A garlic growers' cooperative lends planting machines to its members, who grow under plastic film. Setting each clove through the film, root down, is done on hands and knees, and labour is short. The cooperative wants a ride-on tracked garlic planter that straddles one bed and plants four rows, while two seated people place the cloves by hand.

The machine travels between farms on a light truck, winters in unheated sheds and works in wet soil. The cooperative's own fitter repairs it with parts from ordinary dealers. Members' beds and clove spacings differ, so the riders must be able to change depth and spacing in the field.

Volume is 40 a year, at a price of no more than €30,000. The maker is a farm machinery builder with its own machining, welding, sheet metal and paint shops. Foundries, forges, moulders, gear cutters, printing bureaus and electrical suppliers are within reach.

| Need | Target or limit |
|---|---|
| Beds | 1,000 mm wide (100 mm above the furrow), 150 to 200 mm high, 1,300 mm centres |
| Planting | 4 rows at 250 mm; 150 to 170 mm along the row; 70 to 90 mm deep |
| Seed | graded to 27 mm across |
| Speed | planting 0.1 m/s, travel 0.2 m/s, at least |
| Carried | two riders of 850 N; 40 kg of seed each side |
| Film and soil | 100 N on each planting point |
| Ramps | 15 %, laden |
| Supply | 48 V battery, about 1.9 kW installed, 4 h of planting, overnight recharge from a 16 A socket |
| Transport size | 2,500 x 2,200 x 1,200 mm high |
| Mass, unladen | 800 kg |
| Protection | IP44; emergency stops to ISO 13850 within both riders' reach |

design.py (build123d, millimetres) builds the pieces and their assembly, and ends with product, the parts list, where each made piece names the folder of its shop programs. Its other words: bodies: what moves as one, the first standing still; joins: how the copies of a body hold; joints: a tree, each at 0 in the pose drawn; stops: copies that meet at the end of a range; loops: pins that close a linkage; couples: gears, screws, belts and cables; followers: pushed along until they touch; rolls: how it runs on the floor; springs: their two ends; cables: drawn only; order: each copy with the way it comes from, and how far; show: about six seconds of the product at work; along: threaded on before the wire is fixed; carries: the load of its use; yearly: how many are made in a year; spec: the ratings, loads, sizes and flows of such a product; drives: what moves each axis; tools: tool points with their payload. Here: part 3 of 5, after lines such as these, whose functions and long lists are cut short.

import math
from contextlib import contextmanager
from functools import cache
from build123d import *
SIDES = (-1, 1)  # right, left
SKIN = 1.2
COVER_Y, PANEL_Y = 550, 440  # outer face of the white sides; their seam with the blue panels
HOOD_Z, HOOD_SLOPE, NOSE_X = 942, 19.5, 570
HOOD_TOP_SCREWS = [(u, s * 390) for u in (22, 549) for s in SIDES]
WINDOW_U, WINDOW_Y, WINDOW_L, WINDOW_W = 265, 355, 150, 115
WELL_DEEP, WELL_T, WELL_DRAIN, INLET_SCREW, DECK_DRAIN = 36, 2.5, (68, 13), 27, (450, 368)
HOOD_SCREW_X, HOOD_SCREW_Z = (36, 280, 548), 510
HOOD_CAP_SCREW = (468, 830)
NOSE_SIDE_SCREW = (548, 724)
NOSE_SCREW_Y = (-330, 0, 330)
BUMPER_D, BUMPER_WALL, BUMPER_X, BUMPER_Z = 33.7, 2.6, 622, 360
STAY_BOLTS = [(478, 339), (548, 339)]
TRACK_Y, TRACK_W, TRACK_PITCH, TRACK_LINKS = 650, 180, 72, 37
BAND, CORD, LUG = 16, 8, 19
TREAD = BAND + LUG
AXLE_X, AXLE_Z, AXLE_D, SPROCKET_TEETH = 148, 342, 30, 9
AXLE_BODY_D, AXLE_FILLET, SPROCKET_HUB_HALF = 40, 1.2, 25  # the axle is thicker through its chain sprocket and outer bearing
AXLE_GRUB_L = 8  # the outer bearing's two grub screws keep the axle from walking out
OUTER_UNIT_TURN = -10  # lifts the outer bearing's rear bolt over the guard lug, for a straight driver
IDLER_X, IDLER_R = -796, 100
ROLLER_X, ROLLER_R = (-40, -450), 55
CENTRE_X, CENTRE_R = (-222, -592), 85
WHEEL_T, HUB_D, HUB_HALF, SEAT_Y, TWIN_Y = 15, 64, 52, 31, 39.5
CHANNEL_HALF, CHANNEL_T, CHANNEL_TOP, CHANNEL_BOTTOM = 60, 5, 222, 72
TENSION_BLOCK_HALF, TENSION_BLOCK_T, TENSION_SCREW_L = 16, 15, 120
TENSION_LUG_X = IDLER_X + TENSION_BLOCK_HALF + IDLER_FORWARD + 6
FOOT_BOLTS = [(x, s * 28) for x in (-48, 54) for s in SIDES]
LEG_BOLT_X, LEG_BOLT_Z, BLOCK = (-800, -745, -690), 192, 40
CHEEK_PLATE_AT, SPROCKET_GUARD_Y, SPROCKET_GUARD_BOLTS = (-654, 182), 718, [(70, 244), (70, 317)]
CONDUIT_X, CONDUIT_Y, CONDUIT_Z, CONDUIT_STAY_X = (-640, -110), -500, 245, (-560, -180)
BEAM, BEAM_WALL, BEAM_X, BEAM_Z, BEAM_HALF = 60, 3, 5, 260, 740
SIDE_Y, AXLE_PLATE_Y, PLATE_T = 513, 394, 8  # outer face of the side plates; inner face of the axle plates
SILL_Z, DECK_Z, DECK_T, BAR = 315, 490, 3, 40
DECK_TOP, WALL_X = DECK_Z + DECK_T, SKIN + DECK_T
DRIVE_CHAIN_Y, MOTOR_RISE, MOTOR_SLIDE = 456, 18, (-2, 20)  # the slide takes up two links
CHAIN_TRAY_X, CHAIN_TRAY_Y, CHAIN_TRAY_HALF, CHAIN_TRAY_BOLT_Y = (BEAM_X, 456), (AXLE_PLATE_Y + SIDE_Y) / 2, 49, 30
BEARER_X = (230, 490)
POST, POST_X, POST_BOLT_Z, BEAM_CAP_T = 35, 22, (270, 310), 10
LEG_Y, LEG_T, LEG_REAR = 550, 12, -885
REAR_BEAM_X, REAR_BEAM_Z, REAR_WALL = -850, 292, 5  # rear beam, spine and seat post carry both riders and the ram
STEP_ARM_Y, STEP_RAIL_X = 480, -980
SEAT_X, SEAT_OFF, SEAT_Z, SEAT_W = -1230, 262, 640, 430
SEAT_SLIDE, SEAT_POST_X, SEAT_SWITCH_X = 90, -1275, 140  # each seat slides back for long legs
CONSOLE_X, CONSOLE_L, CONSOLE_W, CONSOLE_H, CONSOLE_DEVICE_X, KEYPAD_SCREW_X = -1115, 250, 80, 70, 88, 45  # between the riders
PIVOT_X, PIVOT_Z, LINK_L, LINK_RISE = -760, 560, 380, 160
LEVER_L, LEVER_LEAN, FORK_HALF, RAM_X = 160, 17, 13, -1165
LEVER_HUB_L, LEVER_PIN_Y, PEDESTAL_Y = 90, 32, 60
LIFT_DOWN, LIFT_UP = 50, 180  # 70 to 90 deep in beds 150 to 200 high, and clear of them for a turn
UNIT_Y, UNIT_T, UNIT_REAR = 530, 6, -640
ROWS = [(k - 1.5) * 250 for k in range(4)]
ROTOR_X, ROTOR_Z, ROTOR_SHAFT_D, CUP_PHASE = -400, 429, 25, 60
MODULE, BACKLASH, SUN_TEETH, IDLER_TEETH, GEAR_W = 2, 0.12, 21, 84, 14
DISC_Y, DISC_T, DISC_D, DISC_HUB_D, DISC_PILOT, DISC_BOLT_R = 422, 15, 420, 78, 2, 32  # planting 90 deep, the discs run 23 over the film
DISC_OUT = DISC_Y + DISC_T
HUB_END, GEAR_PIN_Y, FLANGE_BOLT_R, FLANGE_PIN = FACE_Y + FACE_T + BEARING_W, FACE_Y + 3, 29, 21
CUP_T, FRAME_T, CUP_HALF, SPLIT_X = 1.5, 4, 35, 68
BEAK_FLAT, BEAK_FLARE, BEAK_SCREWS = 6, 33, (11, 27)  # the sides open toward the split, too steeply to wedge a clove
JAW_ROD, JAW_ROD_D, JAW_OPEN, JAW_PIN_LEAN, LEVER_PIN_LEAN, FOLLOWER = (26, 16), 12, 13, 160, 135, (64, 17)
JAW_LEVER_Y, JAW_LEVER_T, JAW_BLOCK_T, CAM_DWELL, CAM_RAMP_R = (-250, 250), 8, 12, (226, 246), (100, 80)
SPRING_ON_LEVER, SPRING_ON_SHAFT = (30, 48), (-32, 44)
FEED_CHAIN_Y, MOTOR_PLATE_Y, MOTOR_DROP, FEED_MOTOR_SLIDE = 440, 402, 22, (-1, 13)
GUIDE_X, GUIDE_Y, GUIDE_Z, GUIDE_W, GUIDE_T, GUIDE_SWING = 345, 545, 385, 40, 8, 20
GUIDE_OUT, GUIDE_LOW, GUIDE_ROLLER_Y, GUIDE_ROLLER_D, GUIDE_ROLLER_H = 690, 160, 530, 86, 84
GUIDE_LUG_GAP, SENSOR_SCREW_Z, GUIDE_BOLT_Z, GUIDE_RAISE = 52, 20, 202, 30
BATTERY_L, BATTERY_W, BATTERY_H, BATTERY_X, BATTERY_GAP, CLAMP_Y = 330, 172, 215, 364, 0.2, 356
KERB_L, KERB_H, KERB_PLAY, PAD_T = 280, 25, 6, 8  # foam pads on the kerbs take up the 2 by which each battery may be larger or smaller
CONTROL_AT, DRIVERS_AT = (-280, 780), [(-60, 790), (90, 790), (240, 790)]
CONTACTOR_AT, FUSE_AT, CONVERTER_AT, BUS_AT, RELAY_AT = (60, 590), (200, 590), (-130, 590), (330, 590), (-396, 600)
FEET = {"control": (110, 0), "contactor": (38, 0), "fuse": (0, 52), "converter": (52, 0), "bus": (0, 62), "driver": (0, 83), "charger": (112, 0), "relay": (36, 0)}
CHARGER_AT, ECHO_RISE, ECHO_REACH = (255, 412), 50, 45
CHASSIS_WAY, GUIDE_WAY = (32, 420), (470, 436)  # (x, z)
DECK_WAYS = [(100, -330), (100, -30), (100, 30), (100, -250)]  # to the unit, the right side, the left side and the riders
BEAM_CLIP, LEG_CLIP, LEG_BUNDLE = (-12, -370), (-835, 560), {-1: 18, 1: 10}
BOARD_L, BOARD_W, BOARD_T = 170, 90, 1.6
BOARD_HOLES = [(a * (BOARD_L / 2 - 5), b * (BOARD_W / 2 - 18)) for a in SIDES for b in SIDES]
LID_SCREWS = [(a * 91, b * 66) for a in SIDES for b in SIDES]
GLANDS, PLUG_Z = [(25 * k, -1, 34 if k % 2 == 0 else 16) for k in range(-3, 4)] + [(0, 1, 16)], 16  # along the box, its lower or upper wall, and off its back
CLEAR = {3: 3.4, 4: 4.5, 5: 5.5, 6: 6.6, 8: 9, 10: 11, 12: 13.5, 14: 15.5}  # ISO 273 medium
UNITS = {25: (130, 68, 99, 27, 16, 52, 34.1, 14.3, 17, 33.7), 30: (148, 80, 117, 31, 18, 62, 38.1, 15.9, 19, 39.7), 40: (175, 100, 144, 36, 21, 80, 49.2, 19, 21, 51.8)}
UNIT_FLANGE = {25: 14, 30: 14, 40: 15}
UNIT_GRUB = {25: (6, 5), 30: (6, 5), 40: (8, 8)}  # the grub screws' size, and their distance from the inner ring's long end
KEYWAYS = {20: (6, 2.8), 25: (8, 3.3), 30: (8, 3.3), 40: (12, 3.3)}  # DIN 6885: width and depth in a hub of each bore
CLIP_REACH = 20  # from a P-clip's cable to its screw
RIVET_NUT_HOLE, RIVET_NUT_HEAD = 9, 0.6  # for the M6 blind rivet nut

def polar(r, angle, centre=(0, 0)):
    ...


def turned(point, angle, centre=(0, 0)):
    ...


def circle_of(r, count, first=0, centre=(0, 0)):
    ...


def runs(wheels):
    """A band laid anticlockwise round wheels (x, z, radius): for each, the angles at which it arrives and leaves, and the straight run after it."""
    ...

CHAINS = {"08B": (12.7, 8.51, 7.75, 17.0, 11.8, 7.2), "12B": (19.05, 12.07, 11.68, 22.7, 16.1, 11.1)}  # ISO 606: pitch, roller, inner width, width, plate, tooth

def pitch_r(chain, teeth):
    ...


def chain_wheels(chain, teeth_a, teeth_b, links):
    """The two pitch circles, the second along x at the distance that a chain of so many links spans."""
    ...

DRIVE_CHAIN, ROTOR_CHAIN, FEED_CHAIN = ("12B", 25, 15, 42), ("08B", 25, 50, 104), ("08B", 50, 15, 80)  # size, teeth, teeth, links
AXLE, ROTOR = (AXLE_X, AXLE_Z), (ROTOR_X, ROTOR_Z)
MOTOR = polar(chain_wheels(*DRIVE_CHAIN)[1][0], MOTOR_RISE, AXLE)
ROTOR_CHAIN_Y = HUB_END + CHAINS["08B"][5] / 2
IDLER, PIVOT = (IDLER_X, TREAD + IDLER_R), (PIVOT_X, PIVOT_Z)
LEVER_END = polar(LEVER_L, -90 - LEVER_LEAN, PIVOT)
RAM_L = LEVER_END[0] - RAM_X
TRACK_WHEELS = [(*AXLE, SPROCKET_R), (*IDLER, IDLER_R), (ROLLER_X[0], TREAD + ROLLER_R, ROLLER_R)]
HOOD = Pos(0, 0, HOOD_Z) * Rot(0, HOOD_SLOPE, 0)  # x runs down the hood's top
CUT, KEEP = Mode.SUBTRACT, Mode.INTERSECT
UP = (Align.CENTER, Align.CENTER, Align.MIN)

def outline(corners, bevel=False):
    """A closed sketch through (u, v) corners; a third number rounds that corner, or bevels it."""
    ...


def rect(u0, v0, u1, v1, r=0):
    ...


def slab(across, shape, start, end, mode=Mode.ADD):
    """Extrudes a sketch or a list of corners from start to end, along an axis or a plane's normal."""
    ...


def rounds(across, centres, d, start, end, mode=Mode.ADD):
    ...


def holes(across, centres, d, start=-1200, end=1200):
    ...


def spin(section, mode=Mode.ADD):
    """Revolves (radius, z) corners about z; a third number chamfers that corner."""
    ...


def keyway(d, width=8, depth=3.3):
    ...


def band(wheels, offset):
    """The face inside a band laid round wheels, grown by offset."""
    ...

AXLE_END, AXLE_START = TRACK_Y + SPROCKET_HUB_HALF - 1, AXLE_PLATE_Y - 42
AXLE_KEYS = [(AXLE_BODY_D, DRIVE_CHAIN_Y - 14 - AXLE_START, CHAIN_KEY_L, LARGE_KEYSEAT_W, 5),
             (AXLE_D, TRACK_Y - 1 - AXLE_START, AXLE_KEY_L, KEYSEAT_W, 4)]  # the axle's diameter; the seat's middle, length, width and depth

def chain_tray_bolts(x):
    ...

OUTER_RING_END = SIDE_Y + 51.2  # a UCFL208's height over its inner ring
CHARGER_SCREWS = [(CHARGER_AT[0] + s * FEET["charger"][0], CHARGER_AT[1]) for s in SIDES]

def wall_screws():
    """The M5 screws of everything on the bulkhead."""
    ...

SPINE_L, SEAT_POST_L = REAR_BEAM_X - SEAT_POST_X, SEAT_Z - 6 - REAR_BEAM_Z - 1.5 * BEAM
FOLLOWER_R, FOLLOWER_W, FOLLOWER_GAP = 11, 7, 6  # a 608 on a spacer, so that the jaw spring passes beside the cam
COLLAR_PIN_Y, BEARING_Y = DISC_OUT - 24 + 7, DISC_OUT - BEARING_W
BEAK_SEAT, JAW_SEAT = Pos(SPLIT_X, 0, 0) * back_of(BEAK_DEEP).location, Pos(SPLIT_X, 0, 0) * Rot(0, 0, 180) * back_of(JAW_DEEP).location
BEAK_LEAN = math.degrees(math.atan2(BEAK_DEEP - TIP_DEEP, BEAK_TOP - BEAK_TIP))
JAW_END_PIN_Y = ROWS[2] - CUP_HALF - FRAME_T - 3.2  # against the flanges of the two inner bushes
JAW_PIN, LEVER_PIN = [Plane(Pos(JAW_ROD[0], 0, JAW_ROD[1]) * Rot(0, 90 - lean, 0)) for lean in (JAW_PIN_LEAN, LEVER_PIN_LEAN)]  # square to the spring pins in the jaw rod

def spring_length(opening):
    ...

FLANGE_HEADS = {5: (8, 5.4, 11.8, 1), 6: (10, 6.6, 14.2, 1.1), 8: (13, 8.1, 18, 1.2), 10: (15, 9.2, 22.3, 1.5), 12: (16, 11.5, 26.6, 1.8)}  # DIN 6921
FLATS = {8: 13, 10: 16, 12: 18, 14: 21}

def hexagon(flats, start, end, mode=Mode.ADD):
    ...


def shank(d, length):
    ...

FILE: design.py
@cache
def tapping_screw(d, length):
    with BuildPart() as screw:
        spin(shank(d, length) + [(4, 0), (4, 3, 1), (0, 3)])
        for a, b in ((2.2, 0.5), (0.5, 2.2)):
            slab("z", rect(-a, -b, a, b), 1, 3, CUT)
    return screw.part


@cache
def nut(d, high, insert=0):
    with BuildPart() as part:
        hexagon(FLATS[d], 0, high)
        if insert:
            spin([(0, high), (0.47 * FLATS[d], high), (0.47 * FLATS[d], high + insert, 1.2), (0, high + insert)])
        holes("z", [(0, 0)], d)
    return part.part


@cache
def flange_nut(d):
    flats, _, flange, edge = FLANGE_HEADS[d]
    with BuildPart() as part:
        spin([(0, 0), (flange / 2, 0), (flange / 2, edge), (flats / 2 - 0.3, edge + 0.2 * (flange - flats)), (0, edge + 0.2 * (flange - flats))])
        hexagon(flats, edge, d)
        holes("z", [(0, 0)], d)
    return part.part


def make_circlip():
    with BuildPart() as clip:
        spin(rect(9.5, 0, 12.1, 1.2))
        slab("z", [(-5.8, -7.5), (5.8, -7.5), (5.8, -13.3, 1.5), (-5.8, -13.3, 1.5)], 0, 1.2)
        holes("z", [(0, 0)], 19)
        holes("z", [(s * 3.8, -11) for s in SIDES], 2)
        slab("z", rect(-1.8, -15, 1.8, 0), 0, 1.2, CUT)
    return clip.part


NIPPLE_D = 6  # thread, major diameter
NIPPLE_DEEP = 5.5  # length of the thread
NIPPLE_AF = 7  # hexagon, across flats
NIPPLE_BODY = 3  # height of the hexagon
NIPPLE_ANGLE = 0  # the head's lean from the thread's axis
NIPPLE_Z = 3  # height at which the head's axis leaves the thread's
NIPPLE_OUT = 0  # along the head's axis to its foot
NIPPLE_HEAD = 6.5  # diameter of the head's bead, which the coupler grips


def make_nipple_nipple():
    lean = math.radians(NIPPLE_ANGLE)
    along = (math.sin(lean), 0, math.cos(lean))
    with BuildPart() as nipple:
        Cylinder(NIPPLE_D / 2, NIPPLE_DEEP, align=(Align.CENTER, Align.CENTER, Align.MAX))
        chamfer(nipple.edges().group_by(Axis.Z)[0], 0.6)
        with BuildSketch():
            RegularPolygon(NIPPLE_AF / 2, 6, major_radius=False, rotation=30)  # a flat faces +x
        extrude(amount=NIPPLE_BODY)
        with BuildSketch(Plane(origin=(0, 0, NIPPLE_Z), x_dir=(along[2], 0, -along[0]), z_dir=(0, -1, 0))):  # half the head
            f = NIPPLE_OUT
            Polygon((0, 0), (3, 0), (3, f), (2.45, f + 1.4), (2.45, f + 2.8), (NIPPLE_HEAD / 2, f + 3.8), (NIPPLE_HEAD / 2, f + 4.9), (1.6, f + 7.5), (0, f + 7.5), align=None)
        revolve(axis=Axis((0, 0, NIPPLE_Z), along))
        with Locations(Plane(origin=(0, 0, NIPPLE_Z), x_dir=(along[2], 0, -along[0]), z_dir=along).offset(NIPPLE_OUT + 7.5)):
            Cylinder(1, 1, mode=Mode.SUBTRACT)
            with Locations((0, 0, -0.9)):
                Sphere(0.9)  # the ball that closes it
        with Locations((0, 0, -NIPPLE_DEEP)):
            Cylinder(1.25, NIPPLE_DEEP + NIPPLE_Z, align=(Align.CENTER, Align.CENTER, Align.MIN), mode=Mode.SUBTRACT)
    return nipple.part


def make_small_key():
    with BuildPart() as part:
        Box(GEAR_W, 6, 6, align=UP)
    return part.part


@cache
def ring(bore, outside, high, start=0):
    with BuildPart() as part:
        spin(rect(bore / 2, start, outside / 2, start + high))
    return part.part


@cache
def flanged(bore, outside, length, flange, thick):
    """A bush or clinch nut: its flange stands on z = 0, its shank goes down."""
    with BuildPart() as part:
        spin([(bore / 2, -length), (outside / 2, -length), (outside / 2, 0), (flange / 2, 0), (flange / 2, thick), (bore / 2, thick)])
    return part.part


@cache
def rivet_nut():
    with BuildPart() as part:
        r = RIVET_NUT_HOLE / 2
        spin([(3, -13.9), (r, -13.9, 0.4), (r, 0), (4.95, 0), (4.95, RIVET_NUT_HEAD), (3.6, RIVET_NUT_HEAD), (3.6, -7.4), (3, -7.4)])
    return part.part


@cache
def grommet(hole, t):
    with BuildPart() as part:
        r = hole / 2
        spin([(r - 3, -3), (r + 1.5, -3, 1), (r + 1.5, 0), (r, 0), (r, t), (r + 1.5, t), (r + 1.5, t + 3, 1), (r - 3, t + 3)])
    return part.part


@cache
def key(length, wide=8, high=7):
    with BuildPart() as part:
        with BuildSketch():
            SlotOverall(length, wide)
        extrude(amount=high)
    return part.part


@cache
def e_clip():
    with BuildPart() as clip:
        spin(rect(4.5, 0, 9.3, 1.1))
        slab("z", [(0, -3.8), (10, -5), (10, 5), (0, 3.8)], 0, 1.1, CUT)
    return clip.part


@cache
def magnet():
    with BuildPart() as disc:
        Cylinder(3, 3, align=UP)
    return disc.part

@cache
def unit_housing(bore):
    long, wide, bolts, high, middle, seat, _, _, outer, _ = UNITS[bore]
    flange = UNIT_FLANGE[bore]
    with BuildPart() as housing:
        with BuildSketch():
            Circle(wide / 2)
            with Locations(*circle_of(bolts / 2, 2)):
                Circle((long - bolts) / 2)
            make_hull()
        extrude(amount=flange)
        fillet(housing.edges().group_by(Axis.Z)[-1], 1.5)
        with Locations((0, 0, flange)):
            Cone(wide / 2 - 2, 0.46 * wide, high - flange, align=UP)
        with Locations(Pos(0, 0, (flange + high) / 2 + 1) * Rot(0, 0, -50) * Rot(0, 90, 0)):  # the grease nipple
            Cylinder(3.5, wide / 2 + 4, align=UP)
            Cylinder(2.2, wide / 2 + 8, align=UP)
        with Locations((0, 0, middle)):
            Sphere(seat / 2 + 0.05, mode=CUT)  # the insert swivels in this seat
        with Locations((0, 0, middle / 2)):
            Box(seat + 0.1, outer + 0.6, middle, mode=CUT)  # the insert goes in here, turned on edge
        Cylinder(0.43 * wide, 0.7 * flange, mode=CUT)
        holes("z", circle_of(bolts / 2, 2), 16)
    return housing.part


@cache
def unit_outer_ring(bore):
    middle, seat, _, _, outer, rim = UNITS[bore][4:]
    with BuildPart() as part:
        Sphere(seat / 2)
        Cylinder(seat, outer, mode=KEEP)
        Cylinder(rim / 2 + 0.05, outer, mode=CUT)
        with Locations((0, 0, -outer / 2), (0, 0, outer / 2)):
            Cylinder(0.2 * rim + 0.3 * seat, 2.4, mode=CUT)  # the seals lie a little deep
    return Pos(0, 0, middle) * part.part


def grub_places(bore, r):
    """A unit's two grub screws, at a radius r; z points outward."""
    middle, _, long, short = UNITS[bore][4:8]
    return [Pos(0, 0, middle - short + long - UNIT_GRUB[bore][1]) * Rot(0, 0, turn) * Pos(r, 0, 0) * Rot(0, 90, 0) for turn in (-100, 20)]


@cache
def unit_inner_ring(bore, with_screws=True):
    """With its grub screws in it, or with the tapped holes for them."""
    middle, _, long, short, _, rim = UNITS[bore][4:]
    screw = UNIT_GRUB[bore][0]
    with BuildPart() as part:
        with Locations((0, 0, middle - short)):
            Cylinder(rim / 2, long, align=UP)
        chamfer(part.edges().filter_by(GeomType.CIRCLE), 0.6)
        Cylinder(bore / 2, 3 * long, mode=CUT)
        for grub in grub_places(bore, rim / 2):
            if with_screws:
                with Locations(grub):
                    Cylinder(screw / 2, 1.6, mode=CUT)  # a grub screw, just under the surface
                with BuildSketch(Plane(grub)):
                    RegularPolygon(math.sqrt(3), 6)
                extrude(amount=-3, mode=CUT)
            else:
                holes(Plane(grub), [(0, 0)], screw, -rim / 4, 1)
    return part.part


@cache
def p_clip(d):
    """Its foot lies on z = 0, the cable runs along y above x = 0."""
    with BuildPart() as clip:
        slab("z", [(0, -7.5), (CLIP_REACH + 7.5, -7.5, 6), (CLIP_REACH + 7.5, 7.5, 6), (0, 7.5)], 0, 2)
        rounds("y", [(0, d / 2 + 2.5)], d + 5, -7.5, 7.5)
        holes("y", [(0, d / 2 + 2.5)], d)
        holes("z", [(CLIP_REACH, 0)], 5.3)
    return clip.part


@cache
def panel_nut(d, flats, high):
    with BuildPart() as part:
        hexagon(flats, 0, high)
        holes("z", [(0, 0)], d)
    return part.part


def chain_pins(chain, wheel, gap):
    """The pins of a chain that has one in the tooth gap at angle gap on one of its wheels, and the angle of a gap on the other wheel."""
    wheels, teeth, links = chain_wheels(*chain), chain[1:3], chain[3]
    parts = runs(wheels)
    wraps = [(end - start) * n / 360 for (start, end, _), n in zip(parts, teeth)]
    run = (links - sum(wraps)) / 2
    begins = [0, wraps[0] + run]
    shift = (begins[wheel] + (gap - parts[wheel][0]) * teeth[wheel] / 360) % 1
    pins = []
    for k in range(links):
        i = int(k + shift >= begins[1])
        s, (start, end, length) = k + shift - begins[i], parts[i]
        pins.append(polar(max(s - wraps[i], 0) * length / run, end + 90, polar(wheels[i][2], start + min(s, wraps[i]) * 360 / teeth[i], wheels[i])))
    other = 1 - wheel
    return pins, parts[other][0] + (shift - begins[other]) % 1 * 360 / teeth[other]


DRIVE_PINS, MOTOR_GAP = chain_pins(DRIVE_CHAIN, 0, 0)
ROTOR_PINS, DISC_GAP = chain_pins(ROTOR_CHAIN, 1, -90)
FEED_PINS, FEED_MOTOR_GAP = chain_pins(FEED_CHAIN, 0, MOTOR_DROP)


def roller_chain(chain, pins):
    _, roller, inner, wide, high, _ = CHAINS[chain[0]]
    wheels = chain_wheels(*chain)
    with BuildSketch() as plates:
        add(band(wheels, 0.33 * high))
        add(band(wheels, -0.33 * high), mode=CUT)
        with Locations(*pins):
            Circle(high / 2)
    with BuildPart() as loop:
        for s in SIDES:
            slab("z", plates.sketch_local, s * inner / 2, s * (wide / 2 - 1))
        rounds("z", pins, roller, -inner / 2, inner / 2)
    return loop.part


def make_drive_chain():
    return roller_chain(DRIVE_CHAIN, DRIVE_PINS)


def make_rotor_chain():
    return roller_chain(ROTOR_CHAIN, ROTOR_PINS)


def make_feed_chain():
    return roller_chain(FEED_CHAIN, FEED_PINS)


SET_SCREW_Z = 15


@cache
def sprocket(chain, teeth, bore, hub=0, length=0, first_gap=0):
    """Teeth centred on z = 0, the hub along +z, the keyway on +x and a set screw on +y."""
    _, roller, _, _, _, t = CHAINS[chain]
    r, seat, flank = pitch_r(chain, teeth), roller / 2 + 0.06, math.radians(24)
    apex, tip = r - seat / math.sin(flank), r + 0.42 * roller
    with BuildSketch() as wheel:
        Circle(tip)
        with PolarLocations(0, teeth, start_angle=first_gap):
            add(outline([(apex, 0, seat), (tip + 0.2, -(tip + 0.2 - apex) * math.tan(flank)), (tip + 0.2, (tip + 0.2 - apex) * math.tan(flank))]), mode=CUT)
    with BuildPart() as part:
        slab("z", wheel.sketch_local, -t / 2, t / 2)
        if hub:
            rounds("z", [(0, 0)], hub, 0, length - t / 2)
            keyway(bore, *KEYWAYS[bore])
            holes("y", [(0, SET_SCREW_Z)], 6, 0, hub)
        else:
            holes("z", circle_of(DISC_BOLT_R, 4, CUP_PHASE + 45), CLEAR[6])
        holes("z", [(0, 0)], bore)
    return part.part


TRACK_DRIVE = dict(flange=130, bolts=72.5, bolt=8, pilot=80, gearbox=(115, 130), motor=(110, 115), brake=(98, 55), shaft=(30, 70))
FEED_DRIVE = dict(flange=96, bolts=54, bolt=6, pilot=60, gearbox=(82, 105), motor=(80, 90), brake=(72, 45), shaft=(20, 44))
DRIVE_FLANGE = 12


def drive_length(size):
    return DRIVE_FLANGE + size["gearbox"][1] + size["motor"][1] + size["brake"][1]


def gear_motor_case(size):
    """The flange seats on z = 0; gearbox, motor, and the cover of brake and encoder lie below it."""
    half, side = size["flange"] / 2, size["motor"][0] / 2
    joint, end = -DRIVE_FLANGE - size["gearbox"][1], -drive_length(size)
    with BuildPart() as case:
        slab("z", rect(-half, -half, half, half, 8), -DRIVE_FLANGE, 0)
        rounds("z", [(0, 0)], size["pilot"], 0, 5)
        rounds("z", [(0, 0)], size["gearbox"][0], joint, 0)
        slab("z", outline(rect(-side, -side, side, side, 0.45 * side), bevel=True), joint - size["motor"][1], joint)
        spin([(0, joint), (size["brake"][0] / 2, joint), (size["brake"][0] / 2, end, 5), (11, end), (11, end - 14, 2), (0, end - 14)])  # with the socket for its lead
        holes("z", [(0, 0)], size["shaft"][0] + 0.1, -20, 5)
        holes("z", [(0, 0)], size["shaft"][0] + 20.1, -40.05, -19.95)
        holes("z", circle_of(size["bolts"], 4, 45), CLEAR[size["bolt"]], -DRIVE_FLANGE, 0)
    return case.part


def gear_motor_shaft(size):
    d, length = size["shaft"]
    wide, proud = (8, 3) if d > 22 else (6, 2.5)
    with BuildPart() as shaft:
        spin([(0, -40), (d / 2 + 10, -40), (d / 2 + 10, -20), (d / 2, -20), (d / 2, length, 1), (0, length)])
        slab("z", rect(0, -wide / 2, d / 2 + proud, wide / 2), length * 0.4, length - 4)  # its key
    return shaft.part


def ram_stroke(lift):
    swing = math.degrees(math.asin(lift / LINK_L))
    return math.dist(turned(LEVER_END, swing, PIVOT), (RAM_X, LEVER_END[1])) - RAM_L


RAM_IN, RAM_OUT = round(ram_stroke(-LIFT_DOWN), 1), round(ram_stroke(LIFT_UP), 1)
RAM_NUT = (150, 175)


def make_actuator_case():
    with BuildPart() as case:
        slab("y", [(-14, -14, 13), (26, -14), (26, 14), (-14, 14, 13)], 0.3 - FORK_HALF, FORK_HALF - 0.3)
        slab("x", rect(-38, -36, 38, 104, 30), 26, 88)
        slab("x", rect(-26, -26, 26, 26, 12), 88, RAM_L - 45)
        rounds("x", [(0, 66)], 64, 88, 225)
        holes("x", [(0, 0)], 36.2, RAM_NUT[0] + RAM_IN, RAM_NUT[1] + RAM_OUT)
        holes("x", [(0, 0)], 25.2, RAM_NUT[0], RAM_L)
        holes("y", [(0, 0)], 12.2)
    return case.part


def make_actuator_rod():
    with BuildPart() as rod:
        rounds("x", [(0, 0)], 36, *RAM_NUT)
        rounds("x", [(0, 0)], 25, RAM_NUT[1], RAM_L + 14)
        holes("y", [(RAM_L, 0)], 12.2)
    return rod.part


def make_battery():
    with BuildPart() as battery:
        slab("z", rect(-BATTERY_W / 2, -BATTERY_L / 2, BATTERY_W / 2, BATTERY_L / 2, 8), 0, BATTERY_H)
        rounds("z", [(55, s * 125) for s in SIDES], 18, BATTERY_H, BATTERY_H + 10)
    return battery.part


def footed(wide, long, high, feet, t=4):
    """A case on a foot plate with two screw holes at plus and minus feet."""
    slab("z", rect(-wide / 2, -long / 2, wide / 2, long / 2, 5), 0, high)
    with BuildSketch(mode=Mode.PRIVATE) as foot:
        SlotCenterPoint((0, 0), feet, 18)
    slab("z", foot.sketch_local, 0, t)
    holes("z", [feet, (-feet[0], -feet[1])], CLEAR[5])


def make_motor_driver():
    with BuildPart() as driver:
        footed(95, 146, 32, FEET["driver"])
        for k in range(-4, 5):
            slab("z", rect(10 * k - 1.5, -66, 10 * k + 1.5, 66), 32, 44)
        for s in SIDES:
            rounds("y", [(-28, 17), (28, 17)], 18, 0, s * 85)
    return driver.part


def make_contactor():
    with BuildPart() as contactor:
        footed(54, 70, 60, FEET["contactor"])
        rounds("z", [(0, -20), (0, 20)], 14, 60, 72)
    return contactor.part


def make_fuse_holder():
    with BuildPart() as holder:
        footed(40, 84, 30, FEET["fuse"])
        rounds("z", [(0, -26), (0, 26)], 14, 30, 42)
    return holder.part


def make_converter():
    with BuildPart() as converter:
        footed(84, 74, 32, FEET["converter"])
        rounds("y", [(-20, 16), (20, 16)], 14, 0, 45)
    return converter.part


def make_distribution_block():
    with BuildPart() as block:
        footed(70, 104, 36, FEET["bus"])
        rounds("z", [(x, y) for x in (-18, 18) for y in (-36, -12, 12, 36)], 16, 36, 44)
    return block.part


def make_charger():
    with BuildPart() as charger:
        footed(200, 62, 250, FEET["charger"])
        rounds("z", [(-70, 0)], 20, 250, 258)  # the gland of its mains lead
        rounds("x", [(0, 110)], 20, -108, 0)
        for k in range(-4, 5):
            slab("z", rect(20 * k - 1.5, 0, 20 * k + 1.5, 39), 20, 230)
    return charger.part


def make_mains_inlet():
    with BuildPart() as inlet:
        slab("z", rect(-24, -INLET_SCREW - 7, 24, INLET_SCREW + 7, 8), 0, 4)
        spin([(0, -34), (18, -34, 3), (18, 0), (21, 0), (21, 16), (22, 16), (22, 21, 2), (0, 21)])
        slab("y", rect(19, 12, 29, 21, 3), -8, 8)  # the flap's hinge
        holes("z", [(0, s * INLET_SCREW) for s in SIDES], CLEAR[4])
    return inlet.part


def make_safety_relay():
    with BuildPart() as relay:
        footed(48, 110, 70, FEET["relay"])
        for s in SIDES:
            rounds("y", [(x, z) for x in (-11, 11) for z in (20, 50)], 15, 0, s * 65)
    return relay.part


def box_mouth(grow):
    """The control box's opening; its cut corners leave the lid's screws outside the gasket."""
    return outline(rect(-97 - grow, -72 - grow, 97 + grow, 72 + grow, 22 + 0.6 * grow), bevel=True)


def make_control_box():
    with BuildPart() as box:
        footed(200, 150, 55, FEET["control"])
        slab("z", box_mouth(0), 4, 55, CUT)
        rounds("z", BOARD_HOLES, 7, 0, 12)
        holes("z", LID_SCREWS, 4, 41, 55)
        holes("z", BOARD_HOLES, 3, 4, 12)
        for x, wall, z in GLANDS:
            rounds("y", [(x, z)], 21, 67 * wall, 73 * wall)
            holes("y", [(x, z)], 16, 58 * wall, 80 * wall)
    return box.part


def make_control_box_lid():
    with BuildPart() as lid:
        slab("z", rect(-100, -75, 100, 75, 5), 0, 6)
        slab("z", box_mouth(2.5) - box_mouth(0.3), 0, 1.5, CUT)
        holes("z", LID_SCREWS, CLEAR[4])
    return lid.part


def make_control_box_gasket():
    """2.2 high, squeezed to the groove's 1.5."""
    with BuildPart() as gasket:
        slab("z", box_mouth(2.4) - box_mouth(0.4), -0.7, 1.5)
    return gasket.part


def make_gland():
    with BuildPart() as gland:
        spin([(5, -8), (8, -8), (8, 0), (9, 0), (9, 22, 3), (5, 22)])
        hexagon(19, 0, 5)
        holes("z", [(0, 0)], 10)
    return gland.part


def panel_device(head):
    """A one-piece 22 mm device: the panel's face is z = 0, and its contacts lie inside its threaded barrel."""
    spin([(0, -40), (10, -40, 1), (10, -16), (11, -16), (11, 0), (14.5, 0), (14.5, 8, 1)] + head)


def make_stop_button():
    with BuildPart() as button:
        panel_device([(9, 8), (9, 18), (20, 18), (20, 32, 6), (0, 32)])
    return button.part


def make_selector_switch():
    with BuildPart() as switch:
        panel_device([(0, 8)])
        slab("z", rect(-3.5, -13, 3.5, 13, 3), 8, 26)
    return switch.part


def make_start_button():
    with BuildPart() as button:
        panel_device([(11, 8), (11, 11, 1.5), (0, 11)])
    return button.part


def make_joystick():
    with BuildPart() as stick:
        panel_device([(12, 8), (6, 26), (6, 48), (13, 60), (13, 84, 6), (0, 84)])
    return stick.part


def make_keypad():
    """Knobs for the speed and the spacing; keys to plant, to jog the rotor back, to steer by the bed, and for deeper and shallower."""
    with BuildPart() as keypad:
        slab("z", rect(-60, -28, 60, 28, 8), 0, 12)
        rounds("z", [(42, s * 13) for s in SIDES], 20, 12, 28)
        for x, y in [(14, 0)] + [(x, s * 13) for x in (-14, -42) for s in SIDES]:
            slab("z", rect(x - 9, y - 9, x + 9, y + 9, 4), 12, 14)
        rounds("z", [(0, 0)], 22, -20, 0)
        holes("z", [(s * KEYPAD_SCREW_X, 0) for s in SIDES], 4, 0, 9)
    return keypad.part


def make_angle_sensor():
    with BuildPart() as sensor:
        slab("z", rect(-SENSOR_SCREW_Z - 6, -7, SENSOR_SCREW_Z + 6, 7, 6), 0, 4)
        spin([(0, 0), (14, 0), (14, 16, 2), (0, 16)])
        holes("z", [(0, 0)], 16, 0, 1)
        holes("z", circle_of(SENSOR_SCREW_Z, 2), CLEAR[4])
    return sensor.part


ECHO_L, PHASE_L, SENSOR_TAIL = 40, UNIT_Y - DISC_OUT - 2.5, 12


@cache
def barrel_sensor(d, reach):
    """A threaded barrel that looks along -z; the wall that carries it begins at z = 0."""
    with BuildPart() as sensor:
        spin(shank(d, reach) + [(d / 2, SENSOR_TAIL, 1), (0, SENSOR_TAIL)])
    return sensor.part


@cache
def rod(d, length):
    with BuildPart() as part:
        spin(shank(d, length) + [(0, 0)])
    return part.part


@cache
def shaft_seal():
    with BuildPart() as seal:
        spin([(12.5, 3), (14, 1.5), (21.5, 1.5), (21.5, 0), (23.5, 0), (23.5, 7, 0.5), (12.5, 7)])
    return seal.part


# ---------------------------------------------------------------- where the copies go, in the order of assembly
PLACES, BODIES, JOINS, ORDER = {}, {"frame": []}, [], []
OPEN_STEPS, JOINTS, COUPLES, LOOPS, STOPS, FOLLOWERS, SPRINGS, DRIVES = [ORDER], [], [], [], [], [], [], []
X, Y, Z = Vector(1, 0, 0), Vector(0, 1, 0), Vector(0, 0, 1)
HAND = {-1: "right", 1: "left"}


def at(point, axis=Z, x=None):
    """A place whose z lies along axis."""
    return Plane(Vector(point), x_dir=x or (Y if abs(axis.X) > 0.9 else X - axis * axis.X), z_dir=axis).location


def across(spot, y, way, turn=0):
    """A place at (x, z) = spot whose z lies along way times y, and whose x is turned up from forward."""
    return at((spot[0], y, spot[1]), Y * way, Vector(polar(1, turn)[0], 0, polar(1, turn)[1]))


def axis_of(place):
    return place.z_axis.direction


def put(piece, place, body="frame", **joins):
    PLACES.setdefault(piece, []).append(place)
    name = f"{piece}-{len(PLACES[piece])}"
    BODIES.setdefault(body, []).append(name)
    JOINS.extend([name, other, kind] for kind, others in joins.items() for other in ([others] if isinstance(others, str) else others))
    return name


def step(names, way=None, travel=60):
    """way: the side that they come from, a list of moves, or a word for what is laid in place."""
    how = {"in_place": way} if isinstance(way, str) else {"path": [list(move) for move in way]} if isinstance(way, list) else {"from": list(way), "travel": travel} if way is not None else {}
    OPEN_STEPS[-1].append({"put": names, **how})
    return names


def fit(piece, place, way=None, travel=60, body="frame", **joins):
    return step([put(piece, place, body, **joins)], way, travel)[0]


def fasten(piece, places, body="frame", travel=60, via=(), **joins):
    """Screws, nuts and pins that go in along their own axes, in one step for each direction; via: the moves that bring them there."""
    names = [put(piece, place, body, **joins) for place in places]
    ways = [tuple(round(v, 6) + 0.0 for v in axis_of(place)) for place in places]
    for way in dict.fromkeys(ways):
        step([name for name, own in zip(names, ways) if own == way], [Vector(way) * travel, *via] if via else Vector(way), travel)
    return names


def pin(d, length, place, through, body, via=()):
    """A spring pin along the x of a place."""
    return fasten(f"Spring pin {d}x{length}", [place * Rot(0, 90, 0) * Pos(0, 0, -length / 2)], body, length + 2, via, press=through)


@contextmanager
def group(name, way=None, travel=200):
    OPEN_STEPS.append([])
    yield
    steps = OPEN_STEPS.pop()
    OPEN_STEPS[-1].append({"group": name, "steps": steps})
    step(["@" + name], way, travel)


def hinge(name, on, point, axis=Y, **more):
    JOINTS.append({"name": name, "type": "hinge", "on": on, "moves": name, "at": list(point), "axis": list(axis), **more})


def spot3(spot, y=0):
    return spot[0], y, spot[1]


def ball_bearing(size, place, way, shaft, housing, travel=40):
    """shaft and housing: (copy, body); a copy of None is joined later."""
    rings = [put(f"Bearing {size} {ring}", place, body, **({"press": seat} if seat else {})) for ring, (seat, body) in (("inner", shaft), ("outer", housing))]
    return step(rings, way, travel)


def flange_unit(bore, place, body, shaft_body, way, travel=45):
    parts = [put(f"Flange unit {bore}", place, body), put(f"Flange unit {bore} outer ring", place, body), put(f"Flange unit {bore} inner ring", place, shaft_body)]
    return step(parts, way, travel)


def bolt_unit(bore, place, wall, body="frame", heads_behind=False, via=()):
    seats = [place * Pos(s * UNITS[bore][2] / 2, 0, 0) for s in SIDES]
    front, back = [seat * Pos(0, 0, UNIT_FLANGE[bore]) for seat in seats], [seat * Pos(0, 0, -wall) * Rot(180, 0, 0) for seat in seats]
    if heads_behind:
        for s, seat in zip(SIDES, front):
            fit("Lock nut M14", seat, place.x_axis.direction * s, 40, body)
    grip = UNIT_FLANGE[bore] + wall
    length = 45 if grip > 22 else 40
    fasten(f"Bolt M14x{length}", back if heads_behind else front, body, 50, via)
    if not heads_behind:
        fasten("Lock nut M14", back, body, length - grip + 2, via)


def keyed_sprocket(piece, place, bore, way, body, travel=45):
    name = fit(piece, place, way, travel, body)
    return name, lambda *via: fasten("Set screw M6x10", [place * Pos(0, bore / 2 + 10, SET_SCREW_Z) * Rot(-90, 0, 0)], body, 30, via)


def clip(d, place, body="frame", via=()):
    fit(f"P-clip {d}", place, [axis_of(place) * 30, *via], body=body)
    fasten("Bolt M5x10", [place * Pos(CLIP_REACH, 0, 2)], body, 40, via)


def clinch(sheet, places, piece="Clinch nut", body="frame"):
    """Pressed in from the side away from the screw, before the sheet is welded and coated."""
    fasten(piece, places, body, 10, press=sheet)


def fit_barrel_sensor(piece, d, place, wall, reach, body="frame"):
    with group(piece.lower(), [axis_of(place) * (reach + 5), X * 60]):
        fit(piece, place, body=body)
        fasten(f"Panel nut M{d}", [place], body, 15)
    fasten(f"Panel nut M{d}", [place * Pos(0, 0, -wall) * Rot(180, 0, 0)], body, reach)


JACK_X, JACK_L = MOTOR[0] - TRACK_DRIVE["flange"] / 2 - 11, 45
KERBS = [Pos(BATTERY_X, 0, DECK_TOP) * Rot(0, 0, turn) * Pos(out + KERB_PLAY + 1.5, along, 0)
         for turns, out, spots in (((90, 270), BATTERY_L, [0]), ((0, 180), BATTERY_W, [-BATTERY_L / 2, BATTERY_L / 2])) for turn in turns for along in spots]


def weld_nose_frame():
    beam = fit("Front beam", Pos(BEAM_X, 0, BEAM_Z))
    fasten("Rivet nut", [at((*spot, BEAM_Z - BEAM / 2), -Z) for spot in chain_tray_bolts(BEAM_X)], travel=20, crimp=beam)
    fit("Echo bracket", Pos(BEAM_X + BEAM / 2, 0, BEAM_Z + 10) * Rot(0, 0, 180), X, weld=beam)
    plates, sides = [], []
    for s in SIDES:
        fit("Beam foot", Pos(0, s * TRACK_Y, CHANNEL_TOP), -Z, weld=beam)
        fit("Beam cap", Pos(0, s * (BEAM_HALF + BEAM_CAP_T / 2), 0), Y * s, weld=beam)
        fit("Guard lug", Pos(0, s * (SPROCKET_GUARD_Y - 6), 0), X, weld=beam)
        plates.append(fit("Axle plate", Pos(0, s * (AXLE_PLATE_Y + PLATE_T / 2), 0), Z, weld=beam))
        fit("Jack lug", Pos(JACK_X, s * AXLE_PLATE_Y, MOTOR[1]) * Rot(0, 0, 90 + 90 * s), Y * -s, weld=plates[-1])
        sides.append(fit("Nose side plate", Pos(0, s * (SIDE_Y - PLATE_T / 2), 0), Z, weld=beam))
        fit("Chain wall", Pos(0, s * CHAIN_TRAY_Y, 0), -X, weld=[plates[-1], sides[-1]])
        for way in SIDES:
            fit("Guide lug", guide_frame(s) * Pos(way * (GUIDE_LUG_GAP / 2 + 3), 0, 0), Y * s, weld=sides[-1])
    face = NOSE_X - SKIN - RIVET_NUT_HEAD
    nose = fit("Nose beam", Pos(face - BAR / 2, 0, SILL_Z + BAR / 2), X, weld=sides)
    fasten("Rivet nut", [at((face, y, SILL_Z + BAR / 2), X) for y in NOSE_SCREW_Y], travel=20, crimp=nose)
    bearers = [fit(piece, Pos(x, 0, DECK_Z - POST / 2), Z, weld=ends) for piece, x, ends in zip(("Rear bearer", "Front bearer"), BEARER_X, (plates, sides))]
    with group("deck", Z, 60):
        deck = fit("Deck", Pos(0, 0, DECK_Z), weld=plates + sides + bearers)
        clinch(deck, [across((x, HOOD_SCREW_Z), s * (COVER_Y - SKIN - DECK_T), -s) for s in SIDES for x in HOOD_SCREW_X] + [Pos(*spot, DECK_TOP) for spot in chain_tray_bolts(CHAIN_TRAY_X[1])])
        clinch(deck, [at((*spot, DECK_Z), -Z) for spot in CHARGER_SCREWS], "Small clinch nut")
    with group("bulkhead", -X, 60):
        wall = fit("Bulkhead", Pos(), weld=deck)
        clinch(wall, [on_wall((s * HOOD_CAP_SCREW[0], HOOD_CAP_SCREW[1])) for s in SIDES] + [HOOD * Pos(*spot, -DECK_T) * Rot(180, 0, 0) for spot in HOOD_TOP_SCREWS[:2]])
        clinch(wall, [at((SKIN, *spot), -X) for spot in wall_screws()], "Small clinch nut")
    for place in KERBS:
        fit("Battery kerb", place, Z, weld=deck)


def guide_frame(s):
    return Pos(GUIDE_X, s * GUIDE_Y, GUIDE_Z) * Rot(0, 0, 90 - 90 * s)


def build_wheel(name, spot, s, disc, offsets):
    place = across(spot, s * TRACK_Y, -1)
    with group(name, -Z, 240):
        wheel = fit("Wheel hub" if disc else "Track roller", place, body=name)
        rims = [fit(disc, Pos(0, y, 0) * place, Y * math.copysign(1, y), 70, name, weld=wheel) for y in offsets]
        axle = fit("Wheel axle", place, Y, 115)
        for way in SIDES:
            end = across(spot, s * TRACK_Y + way * SEAT_Y, way)
            ball_bearing(6204, end, Y * way, (axle, "frame"), (wheel, name))
            fit("Wheel seal", end * Pos(0, 0, 14), Y * way, 30, name, press=wheel)
            fit("Labyrinth cap", end * Pos(0, 0, 14), Y * way, 30)
    hinge(name, "frame", spot3(spot, s * TRACK_Y))
    return rims[0] if disc else wheel


WHEELS = []


def build_track_frame(s):
    y, hand = s * TRACK_Y, HAND[s]
    with group(f"{hand} track frame", -Z, 60):
        cheeks = {-1: fit("Right track cheek", Pos(0, y, 0))}
        cheeks[1] = fit("Left track cheek", Pos(0, y, 0), Y, weld=cheeks[-1])
        fit("Leg block", Pos(LEG_BOLT_X[1], s * (LEG_Y + BLOCK / 2), LEG_BOLT_Z), Y * -s, weld=cheeks[-s])
        for way in SIDES:
            fit("Tension lug", Pos(TENSION_LUG_X, y + way * CHANNEL_HALF, IDLER[1]) * Rot(0, 0, 90 - 90 * way), Y * way, weld=cheeks[way])
        fit("Cheek plate", across(CHEEK_PLATE_AT, y + s * CHANNEL_HALF, s), Y * s, weld=cheeks[s])
        if s < 0:
            stays = [fit("Conduit stay", Pos(x, CONDUIT_Y, CONDUIT_Z), Y, weld=cheeks[1]) for x in CONDUIT_STAY_X]
            conduit = fit("Conduit", at((0, CONDUIT_Y, CONDUIT_Z), X), X, 480, weld=stays)
            fasten("Conduit bush", [at((x, CONDUIT_Y, CONDUIT_Z), X * way) for way, x in zip(SIDES, CONDUIT_X)], travel=20, press=conduit)
        plain = [((x, TREAD + ROLLER_R), f"{hand} roller {k + 1}", None, ()) for k, x in enumerate(ROLLER_X)]
        plain += [((x, TREAD + CENTRE_R), f"{hand} centre wheel {k + 1}", "Centre disc", offsets) for k, (x, offsets) in enumerate(zip(CENTRE_X, ([0], [-TWIN_Y, TWIN_Y])))]  # the slackened idler goes between the twin discs
        for spot, name, *discs in plain + [(IDLER, f"{hand} idler", "Idler disc", [0])]:
            WHEELS.append((name, build_wheel(name, spot, s, *discs)))
        for way in SIDES:
            wall = y + way * CHANNEL_HALF
            fit("Tension block", across(IDLER, wall, way), Y * way)
            fasten("Bolt M10x40", [across(IDLER, wall + way * TENSION_BLOCK_T, way)])
            fasten("Nut M10", [at((TENSION_LUG_X + 5, wall + way * 12, IDLER[1]), X)], travel=30)
            fasten("Tension screw", [at((IDLER_X + TENSION_BLOCK_HALF + TENSION_SCREW_L, wall + way * 12, IDLER[1]), X)], travel=90)
            fasten("Bolt M10x25", [across(spot, wall, way) for spot, *_ in plain])
    fasten("Bolt M12x30", [Pos(x, y + dy, CHANNEL_TOP + 8) for x, dy in FOOT_BOLTS])
    fasten("Lock nut M12", [at((x, y + dy, CHANNEL_TOP - CHANNEL_T), -Z) for x, dy in FOOT_BOLTS], travel=20)


def weld_rear_frame():
    top = REAR_BEAM_Z + BEAM / 2
    beam = fit("Rear beam", at((REAR_BEAM_X, 0, REAR_BEAM_Z), Y, -Z))
    for s in SIDES:
        leg = fit("Leg plate", Pos(0, s * (LEG_Y - LEG_T / 2), 0), Y * s, weld=beam)
        LEG_PINS[s] = fit("Leg pin", across((PIVOT_X, PIVOT_Z + LINK_RISE), s * LEG_Y, s), Y * s, weld=leg)
    spine = fit("Spine", at((REAR_BEAM_X - BEAM / 2 - SPINE_L / 2, 0, REAR_BEAM_Z), X), -X, weld=beam)
    fit("Pedestal", Pos(0, PEDESTAL_Y - PLATE_T / 2, 0), Z, 70, weld=beam)
    arms = [fit("Step arm", Pos(0, s * STEP_ARM_Y, top - POST / 2), -X, weld=beam) for s in SIDES]
    rails = [fit("Step rail", Pos(STEP_RAIL_X, 0, top - POST / 2) * Rot(0, 0, 90 - 90 * s), -X, weld=[spine, arm]) for s, arm in zip(SIDES, arms)]
    fit("Footboard", Pos(0, 0, top), -X, 140, weld=[beam, spine] + rails)
    post = fit("Seat post", Pos(SEAT_POST_X, 0, top + SEAT_POST_L / 2) * Rot(0, 0, 180), Z, weld=spine)
    for s in SIDES:
        fit("Ram lug", Pos(RAM_X, s * (FORK_HALF + 3), LEVER_END[1]), X, weld=post)
    cross = fit("Seat beam", at((SEAT_POST_X, 0, SEAT_Z - 6 - BEAM / 2), Y), Z, weld=post)
    for s in SIDES:
        fit("Seat plate", Pos(SEAT_X, s * SEAT_OFF, SEAT_Z), Z, weld=cross)
    fit("Console plate", Pos(CONSOLE_X, 0, SEAT_Z), Z, weld=cross)


LEG_PINS, UNIT_PINS = {}, {}


def fit_track_drive(s):
    hand, out = HAND[s], Y * s
    body, motor_body = f"{hand} track", f"{hand} motor"
    case_place = across(MOTOR, s * AXLE_PLATE_Y, s)
    with group(f"{hand} gear motor", [out * -72, -Z * 260]):
        case, shaft = step([put("Track motor", case_place), put("Track motor shaft", across(MOTOR, s * AXLE_PLATE_Y, s, MOTOR_RISE + MOTOR_GAP), motor_body)])
    corners = [case_place * Pos(*spot, 0) for spot in circle_of(TRACK_DRIVE["bolts"], 4, 45)]
    fasten("Bolt M8x30", [corner * Pos(0, 0, -DRIVE_FLANGE) * Rot(180, 0, 0) for corner in corners], travel=345)
    fasten("Flange nut M8", [corner * Pos(0, 0, PLATE_T) for corner in corners], travel=20)
    jack = at((JACK_X - 5, s * (AXLE_PLATE_Y - 8), MOTOR[1]), -X, Z)
    fasten("Nut M8", [jack], travel=20)
    fasten("Jack screw", [jack * Pos(0, 0, JACK_L - 16)], travel=JACK_L)
    small, lock = keyed_sprocket("Motor sprocket", across(MOTOR, s * DRIVE_CHAIN_Y, -s, MOTOR_RISE + MOTOR_GAP), AXLE_D, [out * 40, -Z * 200], motor_body)
    lock()
    large, lock = keyed_sprocket("Axle sprocket", across(AXLE, s * DRIVE_CHAIN_Y, -s, MOTOR_RISE), AXLE_BODY_D, -Z, body, 200)
    shaft_place = across(AXLE, s * AXLE_START, s, MOTOR_RISE)

    def fit_key(piece, seat):
        d, z, _, _, deep = seat
        place = shaft_place * Pos(d / 2 - deep, 0, z) * Rot(0, 90, 0)
        fit(piece, place, axis_of(place), 15, body, press=axle)

    with group(f"{hand} axle", out, 220):
        axle = fit("Drive axle", shaft_place, body=body)
        fit_key("Key 12x50", AXLE_KEYS[0])
    outer_unit = across(AXLE, s * SIDE_Y, s, OUTER_UNIT_TURN)
    for bore, place, travel in ((AXLE_D, across(AXLE, s * AXLE_PLATE_Y, -s), 45), (AXLE_BODY_D, outer_unit, 165)):
        flange_unit(bore, place, "frame", body, axis_of(place), travel)
        bolt_unit(bore, place, PLATE_T, via=[-Z * 200])
    lock(-X * 45, -Z * 250)
    chain = fit("Drive chain", across(AXLE, s * DRIVE_CHAIN_Y, -1, MOTOR_RISE), "opened")
    fit("Axle spacer", across(AXLE, s * OUTER_RING_END, s), out, 130, body)
    fit_key("Key 8x45", AXLE_KEYS[1])
    with group(f"{hand} sprocket", [out * 50, X * 130]):
        hub = fit("Sprocket hub", across(AXLE, s * TRACK_Y, s, MOTOR_RISE), body=body)
        wheel = fit("Track sprocket", across(AXLE, s * TRACK_Y, -1, runs([(x, z, r + CORD) for x, z, r in TRACK_WHEELS])[0][0]), out, 40, body, weld=hub)
    end = across(AXLE, s * (TRACK_Y + SPROCKET_HUB_HALF), s)
    fasten("Axle end plate", [end], body)
    fasten("Bolt M12x30", [end * Pos(0, 0, 6)], body)
    fasten("Flange unit 40 grub screw", [outer_unit * grub for grub in grub_places(AXLE_BODY_D, AXLE_BODY_D / 2 + AXLE_GRUB_L)], body, 30)  # run down with the spacer against the ring
    fit("Chain tray", Pos(0, s * CHAIN_TRAY_Y, 0), -Z, 280)
    for bolt, x, z in zip(("Bolt M6x20", "Bolt M6x12"), CHAIN_TRAY_X, (BEAM_Z - BEAM / 2 - RIVET_NUT_HEAD, DECK_Z)):
        fasten(bolt, [at((x, s * CHAIN_TRAY_Y + k * CHAIN_TRAY_BOLT_Y, z - 2), -Z) for k in SIDES], travel=280)
    track = fit("Track", Pos(0, s * TRACK_Y, 0), "wound")  # the endless track is levered over its wheels with the idler slackened
    fit("Sprocket guard", Pos(0, s * SPROCKET_GUARD_Y, 0), X)
    fasten("Bolt M8x16", [across(spot, s * (SPROCKET_GUARD_Y + 3), s) for spot in SPROCKET_GUARD_BOLTS])
    hinge(body, "frame", spot3(AXLE, s * TRACK_Y))
    hinge(motor_body, "frame", spot3(MOTOR, s * AXLE_PLATE_Y))
    COUPLES.append({"follows": motor_body, "drive": body, "between": [small, large], "belt": chain})
    COUPLES.extend({"follows": name, "drive": body, "between": [rim, wheel], "belt": track} for name, rim in WHEELS if name.startswith(hand))
    DRIVES.append({"joint": body, "by": [case, shaft], "rated": 270, "peak": 540, "speed": 135, "brake": True})

def fit_guide(s):
    body, frame = f"{HAND[s]} guide", guide_frame(s)
    centre, low = at(frame.position, X, Z), GUIDE_LOW - GUIDE_Z
    lugs = [f"Guide lug-{s + 2 + k}" for k in (0, 1)][::s]
    for way, lug in zip(SIDES, lugs):
        fit("Bush 12", at(frame.position + X * (way * GUIDE_LUG_GAP / 2), X * -way), X * -way, 12, press=lug)
    with group(body, Y * s, 120):
        hub = fit("Guide hub", centre, body=body)
        fit("Guide arm", frame, Y * s, 60, body, weld=hub)
        stop = fit("Guide stop", frame, X, 40, body, weld=hub)
        fit("Guide foot", frame, -Z, 80, body)
        fasten("Bolt M10x20", [across((GUIDE_X, GUIDE_BOLT_Z), s * GUIDE_OUT, s)], body)
        seat = (frame * Pos(0, GUIDE_ROLLER_Y - GUIDE_Y, low)).position
        with group(body + " roller", -Z, 40):
            fit("Guide spindle", Pos(seat), body=body)
            fit("Guide roller", Pos(seat - Z * (GUIDE_ROLLER_H + 1)), Z, 90, body + " roller")
        fit("Guide flag", Pos(seat + Z * GUIDE_T), Z, 40, body)
        fasten("Bolt M10x25", [Pos(seat + Z * (GUIDE_T + 2))], body)
    with group(body + " pivot", X, 70):
        pivot = fit("Guide pivot", centre, body=body)
        fit("Magnet", centre * Pos(0, 0, GUIDE_LUG_GAP / 2 + 3), X, 10, body, glue=pivot)
    pin(4, 24, centre, [hub, pivot], body, [Y * s * 60])
    face = centre * Pos(0, 0, GUIDE_LUG_GAP / 2 + 6)
    fit("Angle sensor", face, X, 30)
    fasten("Screw M4x10", [face * Pos(way * SENSOR_SCREW_Z, 0, 4) for way in SIDES])
    hinge(body, "frame", frame.position, X * s, range=[0, GUIDE_SWING], holds_by="load")
    hinge(body + " roller", body, seat, Z)
    STOPS.extend({"joint": body, "at": angle, "between": [stop, f"Nose side plate-{1 + (s > 0)}"]} for angle in (0, GUIDE_SWING))


def on_wall(spot, out=0):
    return at((WALL_X + out, *spot), X)


ECHO = (BEAM_X + BEAM / 2 + ECHO_REACH, 0, BEAM_Z + 10 + ECHO_RISE)


def battery_place(a, b):
    return Pos(BATTERY_X + a * (BATTERY_W / 2 + BATTERY_GAP), b * (BATTERY_L / 2 + BATTERY_GAP), DECK_TOP) * Rot(0, 0, 90 - 90 * a)


def fit_electrics():
    for spot in DECK_WAYS:
        fit("Deck grommet", Pos(*spot, DECK_Z), Z, 15)
    for s in SIDES:
        fit("Plate grommet", across(GUIDE_WAY, s * (SIDE_Y - PLATE_T), s), Y * s, 15)
    fit("Chassis grommet", across(CHASSIS_WAY, PLATE_T - SIDE_Y, -1), -Y, 15)
    fit("Chassis grommet", across(CHASSIS_WAY, -AXLE_PLATE_Y, -1), Y, 15)
    fit_barrel_sensor("Height sensor", 18, Pos(ECHO), 3, ECHO_L)
    clip(18, Pos(*BEAM_CLIP, BEAM_Z + BEAM / 2), via=[-X * 100])
    for s in SIDES:
        clip(LEG_BUNDLE[s], across(LEG_CLIP, s * (LEG_Y - LEG_T), -s))
    box = on_wall(CONTROL_AT)
    with group("control box", X, 120):
        fit("Control box", box)
        fasten("Gland", [box * Pos(x, 75 * wall, z) * Rot(-90 * wall, 0, 0) for x, wall, z in GLANDS], travel=20)
        fit("Controller board", box * Pos(0, 0, 12), X)
        fasten("Screw M3x8", [box * Pos(*spot, 12 + BOARD_T) for spot in BOARD_HOLES])
        fit("Control box gasket", box * Pos(0, 0, 55), X)
        fit("Control box lid", box * Pos(0, 0, 55), X)
        fasten("Screw M4x16", [box * Pos(*spot, 61) for spot in LID_SCREWS])
    step([put("Motor driver", on_wall(spot)) for spot in DRIVERS_AT] + [put(piece, on_wall(spot)) for piece, spot in
         (("Contactor", CONTACTOR_AT), ("Fuse holder", FUSE_AT), ("Converter", CONVERTER_AT), ("Distribution block", BUS_AT), ("Safety relay", RELAY_AT))], X, 100)
    fasten("Screw M5x10", [on_wall(spot, 4) for spot in wall_screws()])
    fit("Charger", Pos(*CHARGER_AT, DECK_TOP), Z, 300)
    fasten("Screw M5x10", [Pos(*spot, DECK_TOP + 4) for spot in CHARGER_SCREWS])
    for k, place in enumerate(KERBS, 1):
        fit("Battery pad", place, Z, 30, glue=f"Battery kerb-{k}")
    step([put("Battery", battery_place(a, b)) for a in SIDES for b in SIDES], Z, 300)
    top = DECK_TOP + BATTERY_H
    fit("Battery clamp", Pos(BATTERY_X, 0, top), Z, 100)
    fasten("Clamp rod", [Pos(BATTERY_X, s * CLAMP_Y, top + 18) for s in SIDES], travel=260)
    fasten("Lock nut M8", [at((BATTERY_X, s * CLAMP_Y, DECK_Z), -Z) for s in SIDES], travel=16, via=[X * 70])
    fasten("Lock nut M8", [Pos(BATTERY_X, s * CLAMP_Y, top + 3) for s in SIDES])


WINDOW = HOOD * Pos(WINDOW_U, WINDOW_Y, 0)


def fit_hood():
    for s in SIDES:
        turn = Rot(0, 0, 90 - 90 * s)
        with group(f"{HAND[s]} hood side", Y * s, 130):
            side = fit(f"{HAND[s].capitalize()} hood side", Pos())
            fit("Hood front strip", Pos(NOSE_X - SKIN / 2, 0, 0) * turn, X, weld=side)
            fit("Hood rear cap", Pos(SKIN / 2, 0, 0) * turn, -X, weld=side)
            clinch(side, [across(NOSE_SIDE_SCREW, s * (PANEL_Y + SKIN), s)])
        fasten("Cover screw", [across((x, HOOD_SCREW_Z), s * COVER_Y, s) for x in HOOD_SCREW_X] + [at((0, s * HOOD_CAP_SCREW[0], HOOD_CAP_SCREW[1]), -X)])
    with group("nose", X, 80):
        nose = fit("Nose panel", Pos())
        clinch(nose, [HOOD * Pos(*spot, -SKIN) * Rot(180, 0, 0) for spot in HOOD_TOP_SCREWS[2:]])
    fasten("Nose screw", [at((NOSE_X, y, SILL_Z + BAR / 2), X) for y in NOSE_SCREW_Y])
    fasten("Cover screw", [across(NOSE_SIDE_SCREW, s * (PANEL_Y - SKIN), -s) for s in SIDES], travel=20, via=[-X * 90, Z * 150])
    with group("hood top", axis_of(HOOD), 80):
        top = fit("Hood top", HOOD)
        fit("Window trim", WINDOW, axis_of(HOOD), 15)
        with group("charging well", -axis_of(HOOD), 20):
            fit("Charging well", WINDOW, glue=top)
            fit("Mains inlet", WINDOW * Pos(0, 0, -WELL_DEEP), axis_of(HOOD))
            fasten("Inlet screw", [WINDOW * Pos(0, s * INLET_SCREW, 4 - WELL_DEEP) for s in SIDES])
    fasten("Hood screw", [HOOD * Pos(*spot, SKIN) for spot in HOOD_TOP_SCREWS])
    with group("bumper", X, 180):
        tube = fit("Bumper", Pos(BUMPER_X, 0, BUMPER_Z))
        for s in SIDES:
            fit("Bumper stay", Pos(0, s * (SIDE_Y + 3), 0), -X, weld=tube)
    fasten("Bolt M8x16", [across(spot, s * (SIDE_Y + 6), s) for s in SIDES for spot in STAY_BOLTS])


def build_cup_bar(k, centre):
    """A welded tube with four frames. Beaks and jaws are screwed on, and the jaw rod is pinned up in its bushes, so that all that wears can be changed."""
    bar, jaws = f"cup bar {k}", f"jaws {k}"
    lift = JAW_OPEN if k == OPEN_BAR else 0
    own = Pos(spot3(centre))
    swung = own * Pos(spot3(JAW_ROD)) * Rot(0, lift, 0) * Pos(-JAW_ROD[0], 0, -JAW_ROD[1])
    tube = fit("Cup shaft", across(centre, 0, 1), body=bar)
    journals = [fit(piece, across(centre, s * BEARING_Y, s), Y * s, 50, bar, weld=tube) for s, piece in zip(SIDES, ("Cup journal", "Gear journal"))]
    step([put("Spring anchor", own * Pos(0, y, 0), bar, weld=tube) for y in JAW_LEVER_Y], Vector(spot3(SPRING_ON_SHAFT)).normalized(), 30)
    cups = [own * Pos(0, y, 0) * Rot(0, BEAK_LEAN, 0) for y in ROWS]
    frames = step([put("Cup frame", cup, bar, weld=tube) for cup in cups], axis_of(BEAK_SEAT), 30)
    ears = step([put("Cup ear", cup, bar, weld=[tube, frame]) for cup, frame in zip(cups, frames)], axis_of(BEAK_SEAT), 115)
    for y, frame, ear in zip(ROWS, frames, ears):
        s = int(math.copysign(1, y))
        fasten("Jaw bush", [own * across(JAW_ROD, y - s * (CUP_HALF + FRAME_T), -s)], bar, 10, press=frame if s > 0 else ear)
    beaks = step([put("Beak", own * Pos(SPLIT_X, y, 0), bar) for y in ROWS], Z, 180)
    fasten("Beak screw", [own * Pos(0, y, 0) * BEAK_SEAT * Pos(0, -u, -CUP_T) * Rot(180, 0, 0) for y in ROWS for u in BEAK_SCREWS], bar, 12)
    riders = step([put("Jaw block", swung * Pos(0, y, 0), jaws) for y in ROWS] + [put("Jaw lever", swung * Pos(0, y, 0), jaws) for y in JAW_LEVER_Y], Z, 60)
    rod = fit("Jaw rod", swung * across(JAW_ROD, 0, 1, JAW_PIN_LEAN), Y, 840, jaws)
    seats = [(y, [rider, rod]) for y, rider in zip((*ROWS, *JAW_LEVER_Y), riders)] + [(s * JAW_END_PIN_Y, [rod]) for s in SIDES]
    for y, through in seats:
        fasten("Spring pin 4x18", [swung * Pos(0, y, 0) * (LEVER_PIN if y in JAW_LEVER_Y else JAW_PIN).location * Pos(0, 0, -9)], jaws, 25, press=through)
    halves = step([put("Jaw", swung * Pos(SPLIT_X, y, 0) * Rot(0, 0, 180), jaws) for y in ROWS], -Z if lift else Z, 170)
    fasten("Beak screw", [swung * Pos(0, y, 0) * JAW_SEAT * Pos(0, -u, -CUP_T) * Rot(180, 0, 0) for y in ROWS for u in BEAK_SCREWS], jaws, 12)
    hinge(bar, "rotor", own.position)
    hinge(jaws, bar, (own * Pos(spot3(JAW_ROD))).position, range=[-lift, JAW_OPEN - lift])
    STOPS.append({"joint": jaws, "at": -lift, "between": [halves[-1], beaks[-1]]})
    for n, (s, y) in enumerate(zip(SIDES, JAW_LEVER_Y), 1):
        roller, face = f"{HAND[s]} follower {k}", swung * across(FOLLOWER, y + JAW_LEVER_T / 2, 1)
        fasten("Follower washer", [face], jaws, 20)
        _, tyre = ball_bearing(608, face * Pos(0, 0, FOLLOWER_GAP), Y, (None, jaws), (None, roller), 20)
        fasten("Screw M8x20", [face * Pos(0, 0, FOLLOWER_GAP + FOLLOWER_W)], jaws, 25)
        start, end = (own * Pos(spot3(SPRING_ON_SHAFT, y))).position, (swung * Pos(spot3(SPRING_ON_LEVER, y))).position
        way = (end - start).normalized()
        spring = fit("Stretched jaw spring" if lift else "Jaw spring", at((start + end) / 2 - way * (spring_length(lift) / 2), way), Z, 40, bar)
        hinge(roller, jaws, face.position)
        FOLLOWERS.append({"joint": jaws, "between": [tyre, f"Cam-{n}"], "toward": -1})
        SPRINGS.append({"copy": spring, "from": [bar, list(start)], "to": [jaws, list(end)]})
    return journals[1]


OPEN_BAR = 4  # the one that stands on the cams
BAR_WAYS = (60, 120, 180, 240, 300, 0)  # from where each bar comes between its neighbours


def cup_bearings(s, disc, body, centres):
    """Their inner rings slide on the journals, and circlips hold them."""
    rings = [put(f"Bearing 6004 {ring}", across(centre, s * BEARING_Y, s), *seat, **joins) for k, centre in enumerate(centres, 1)
             for ring, seat, joins in (("inner", [f"cup bar {k}"], {}), ("outer", [body], {"press": disc}))]
    for pair in zip(rings[::2], rings[1::2]):
        step(list(pair), Y * s, 20)


def fit_hub(s, piece, seat, bearings, body, shaft, screw):
    """A hub with its bearings and its sprocket, on the face at y = seat."""
    out, place = Y * s, across(ROTOR, s * seat, s, CUP_PHASE)
    with group(f"{HAND[s]} rotor hub", out, 70):
        hub = fit(piece, place, body=body)
        for y, way in bearings:
            ball_bearing(6005, across(ROTOR, s * y, s), out * way, (shaft, "unit"), (hub, body), 20)
    wheel = fit("Disc sprocket", across(ROTOR, s * ROTOR_CHAIN_Y, -1), out, 60, body)
    fasten(screw, [place * Pos(*spot, HUB_END + CHAINS["08B"][5] - seat) for spot in circle_of(DISC_BOLT_R, 4, 45)], body, 70)
    return wheel
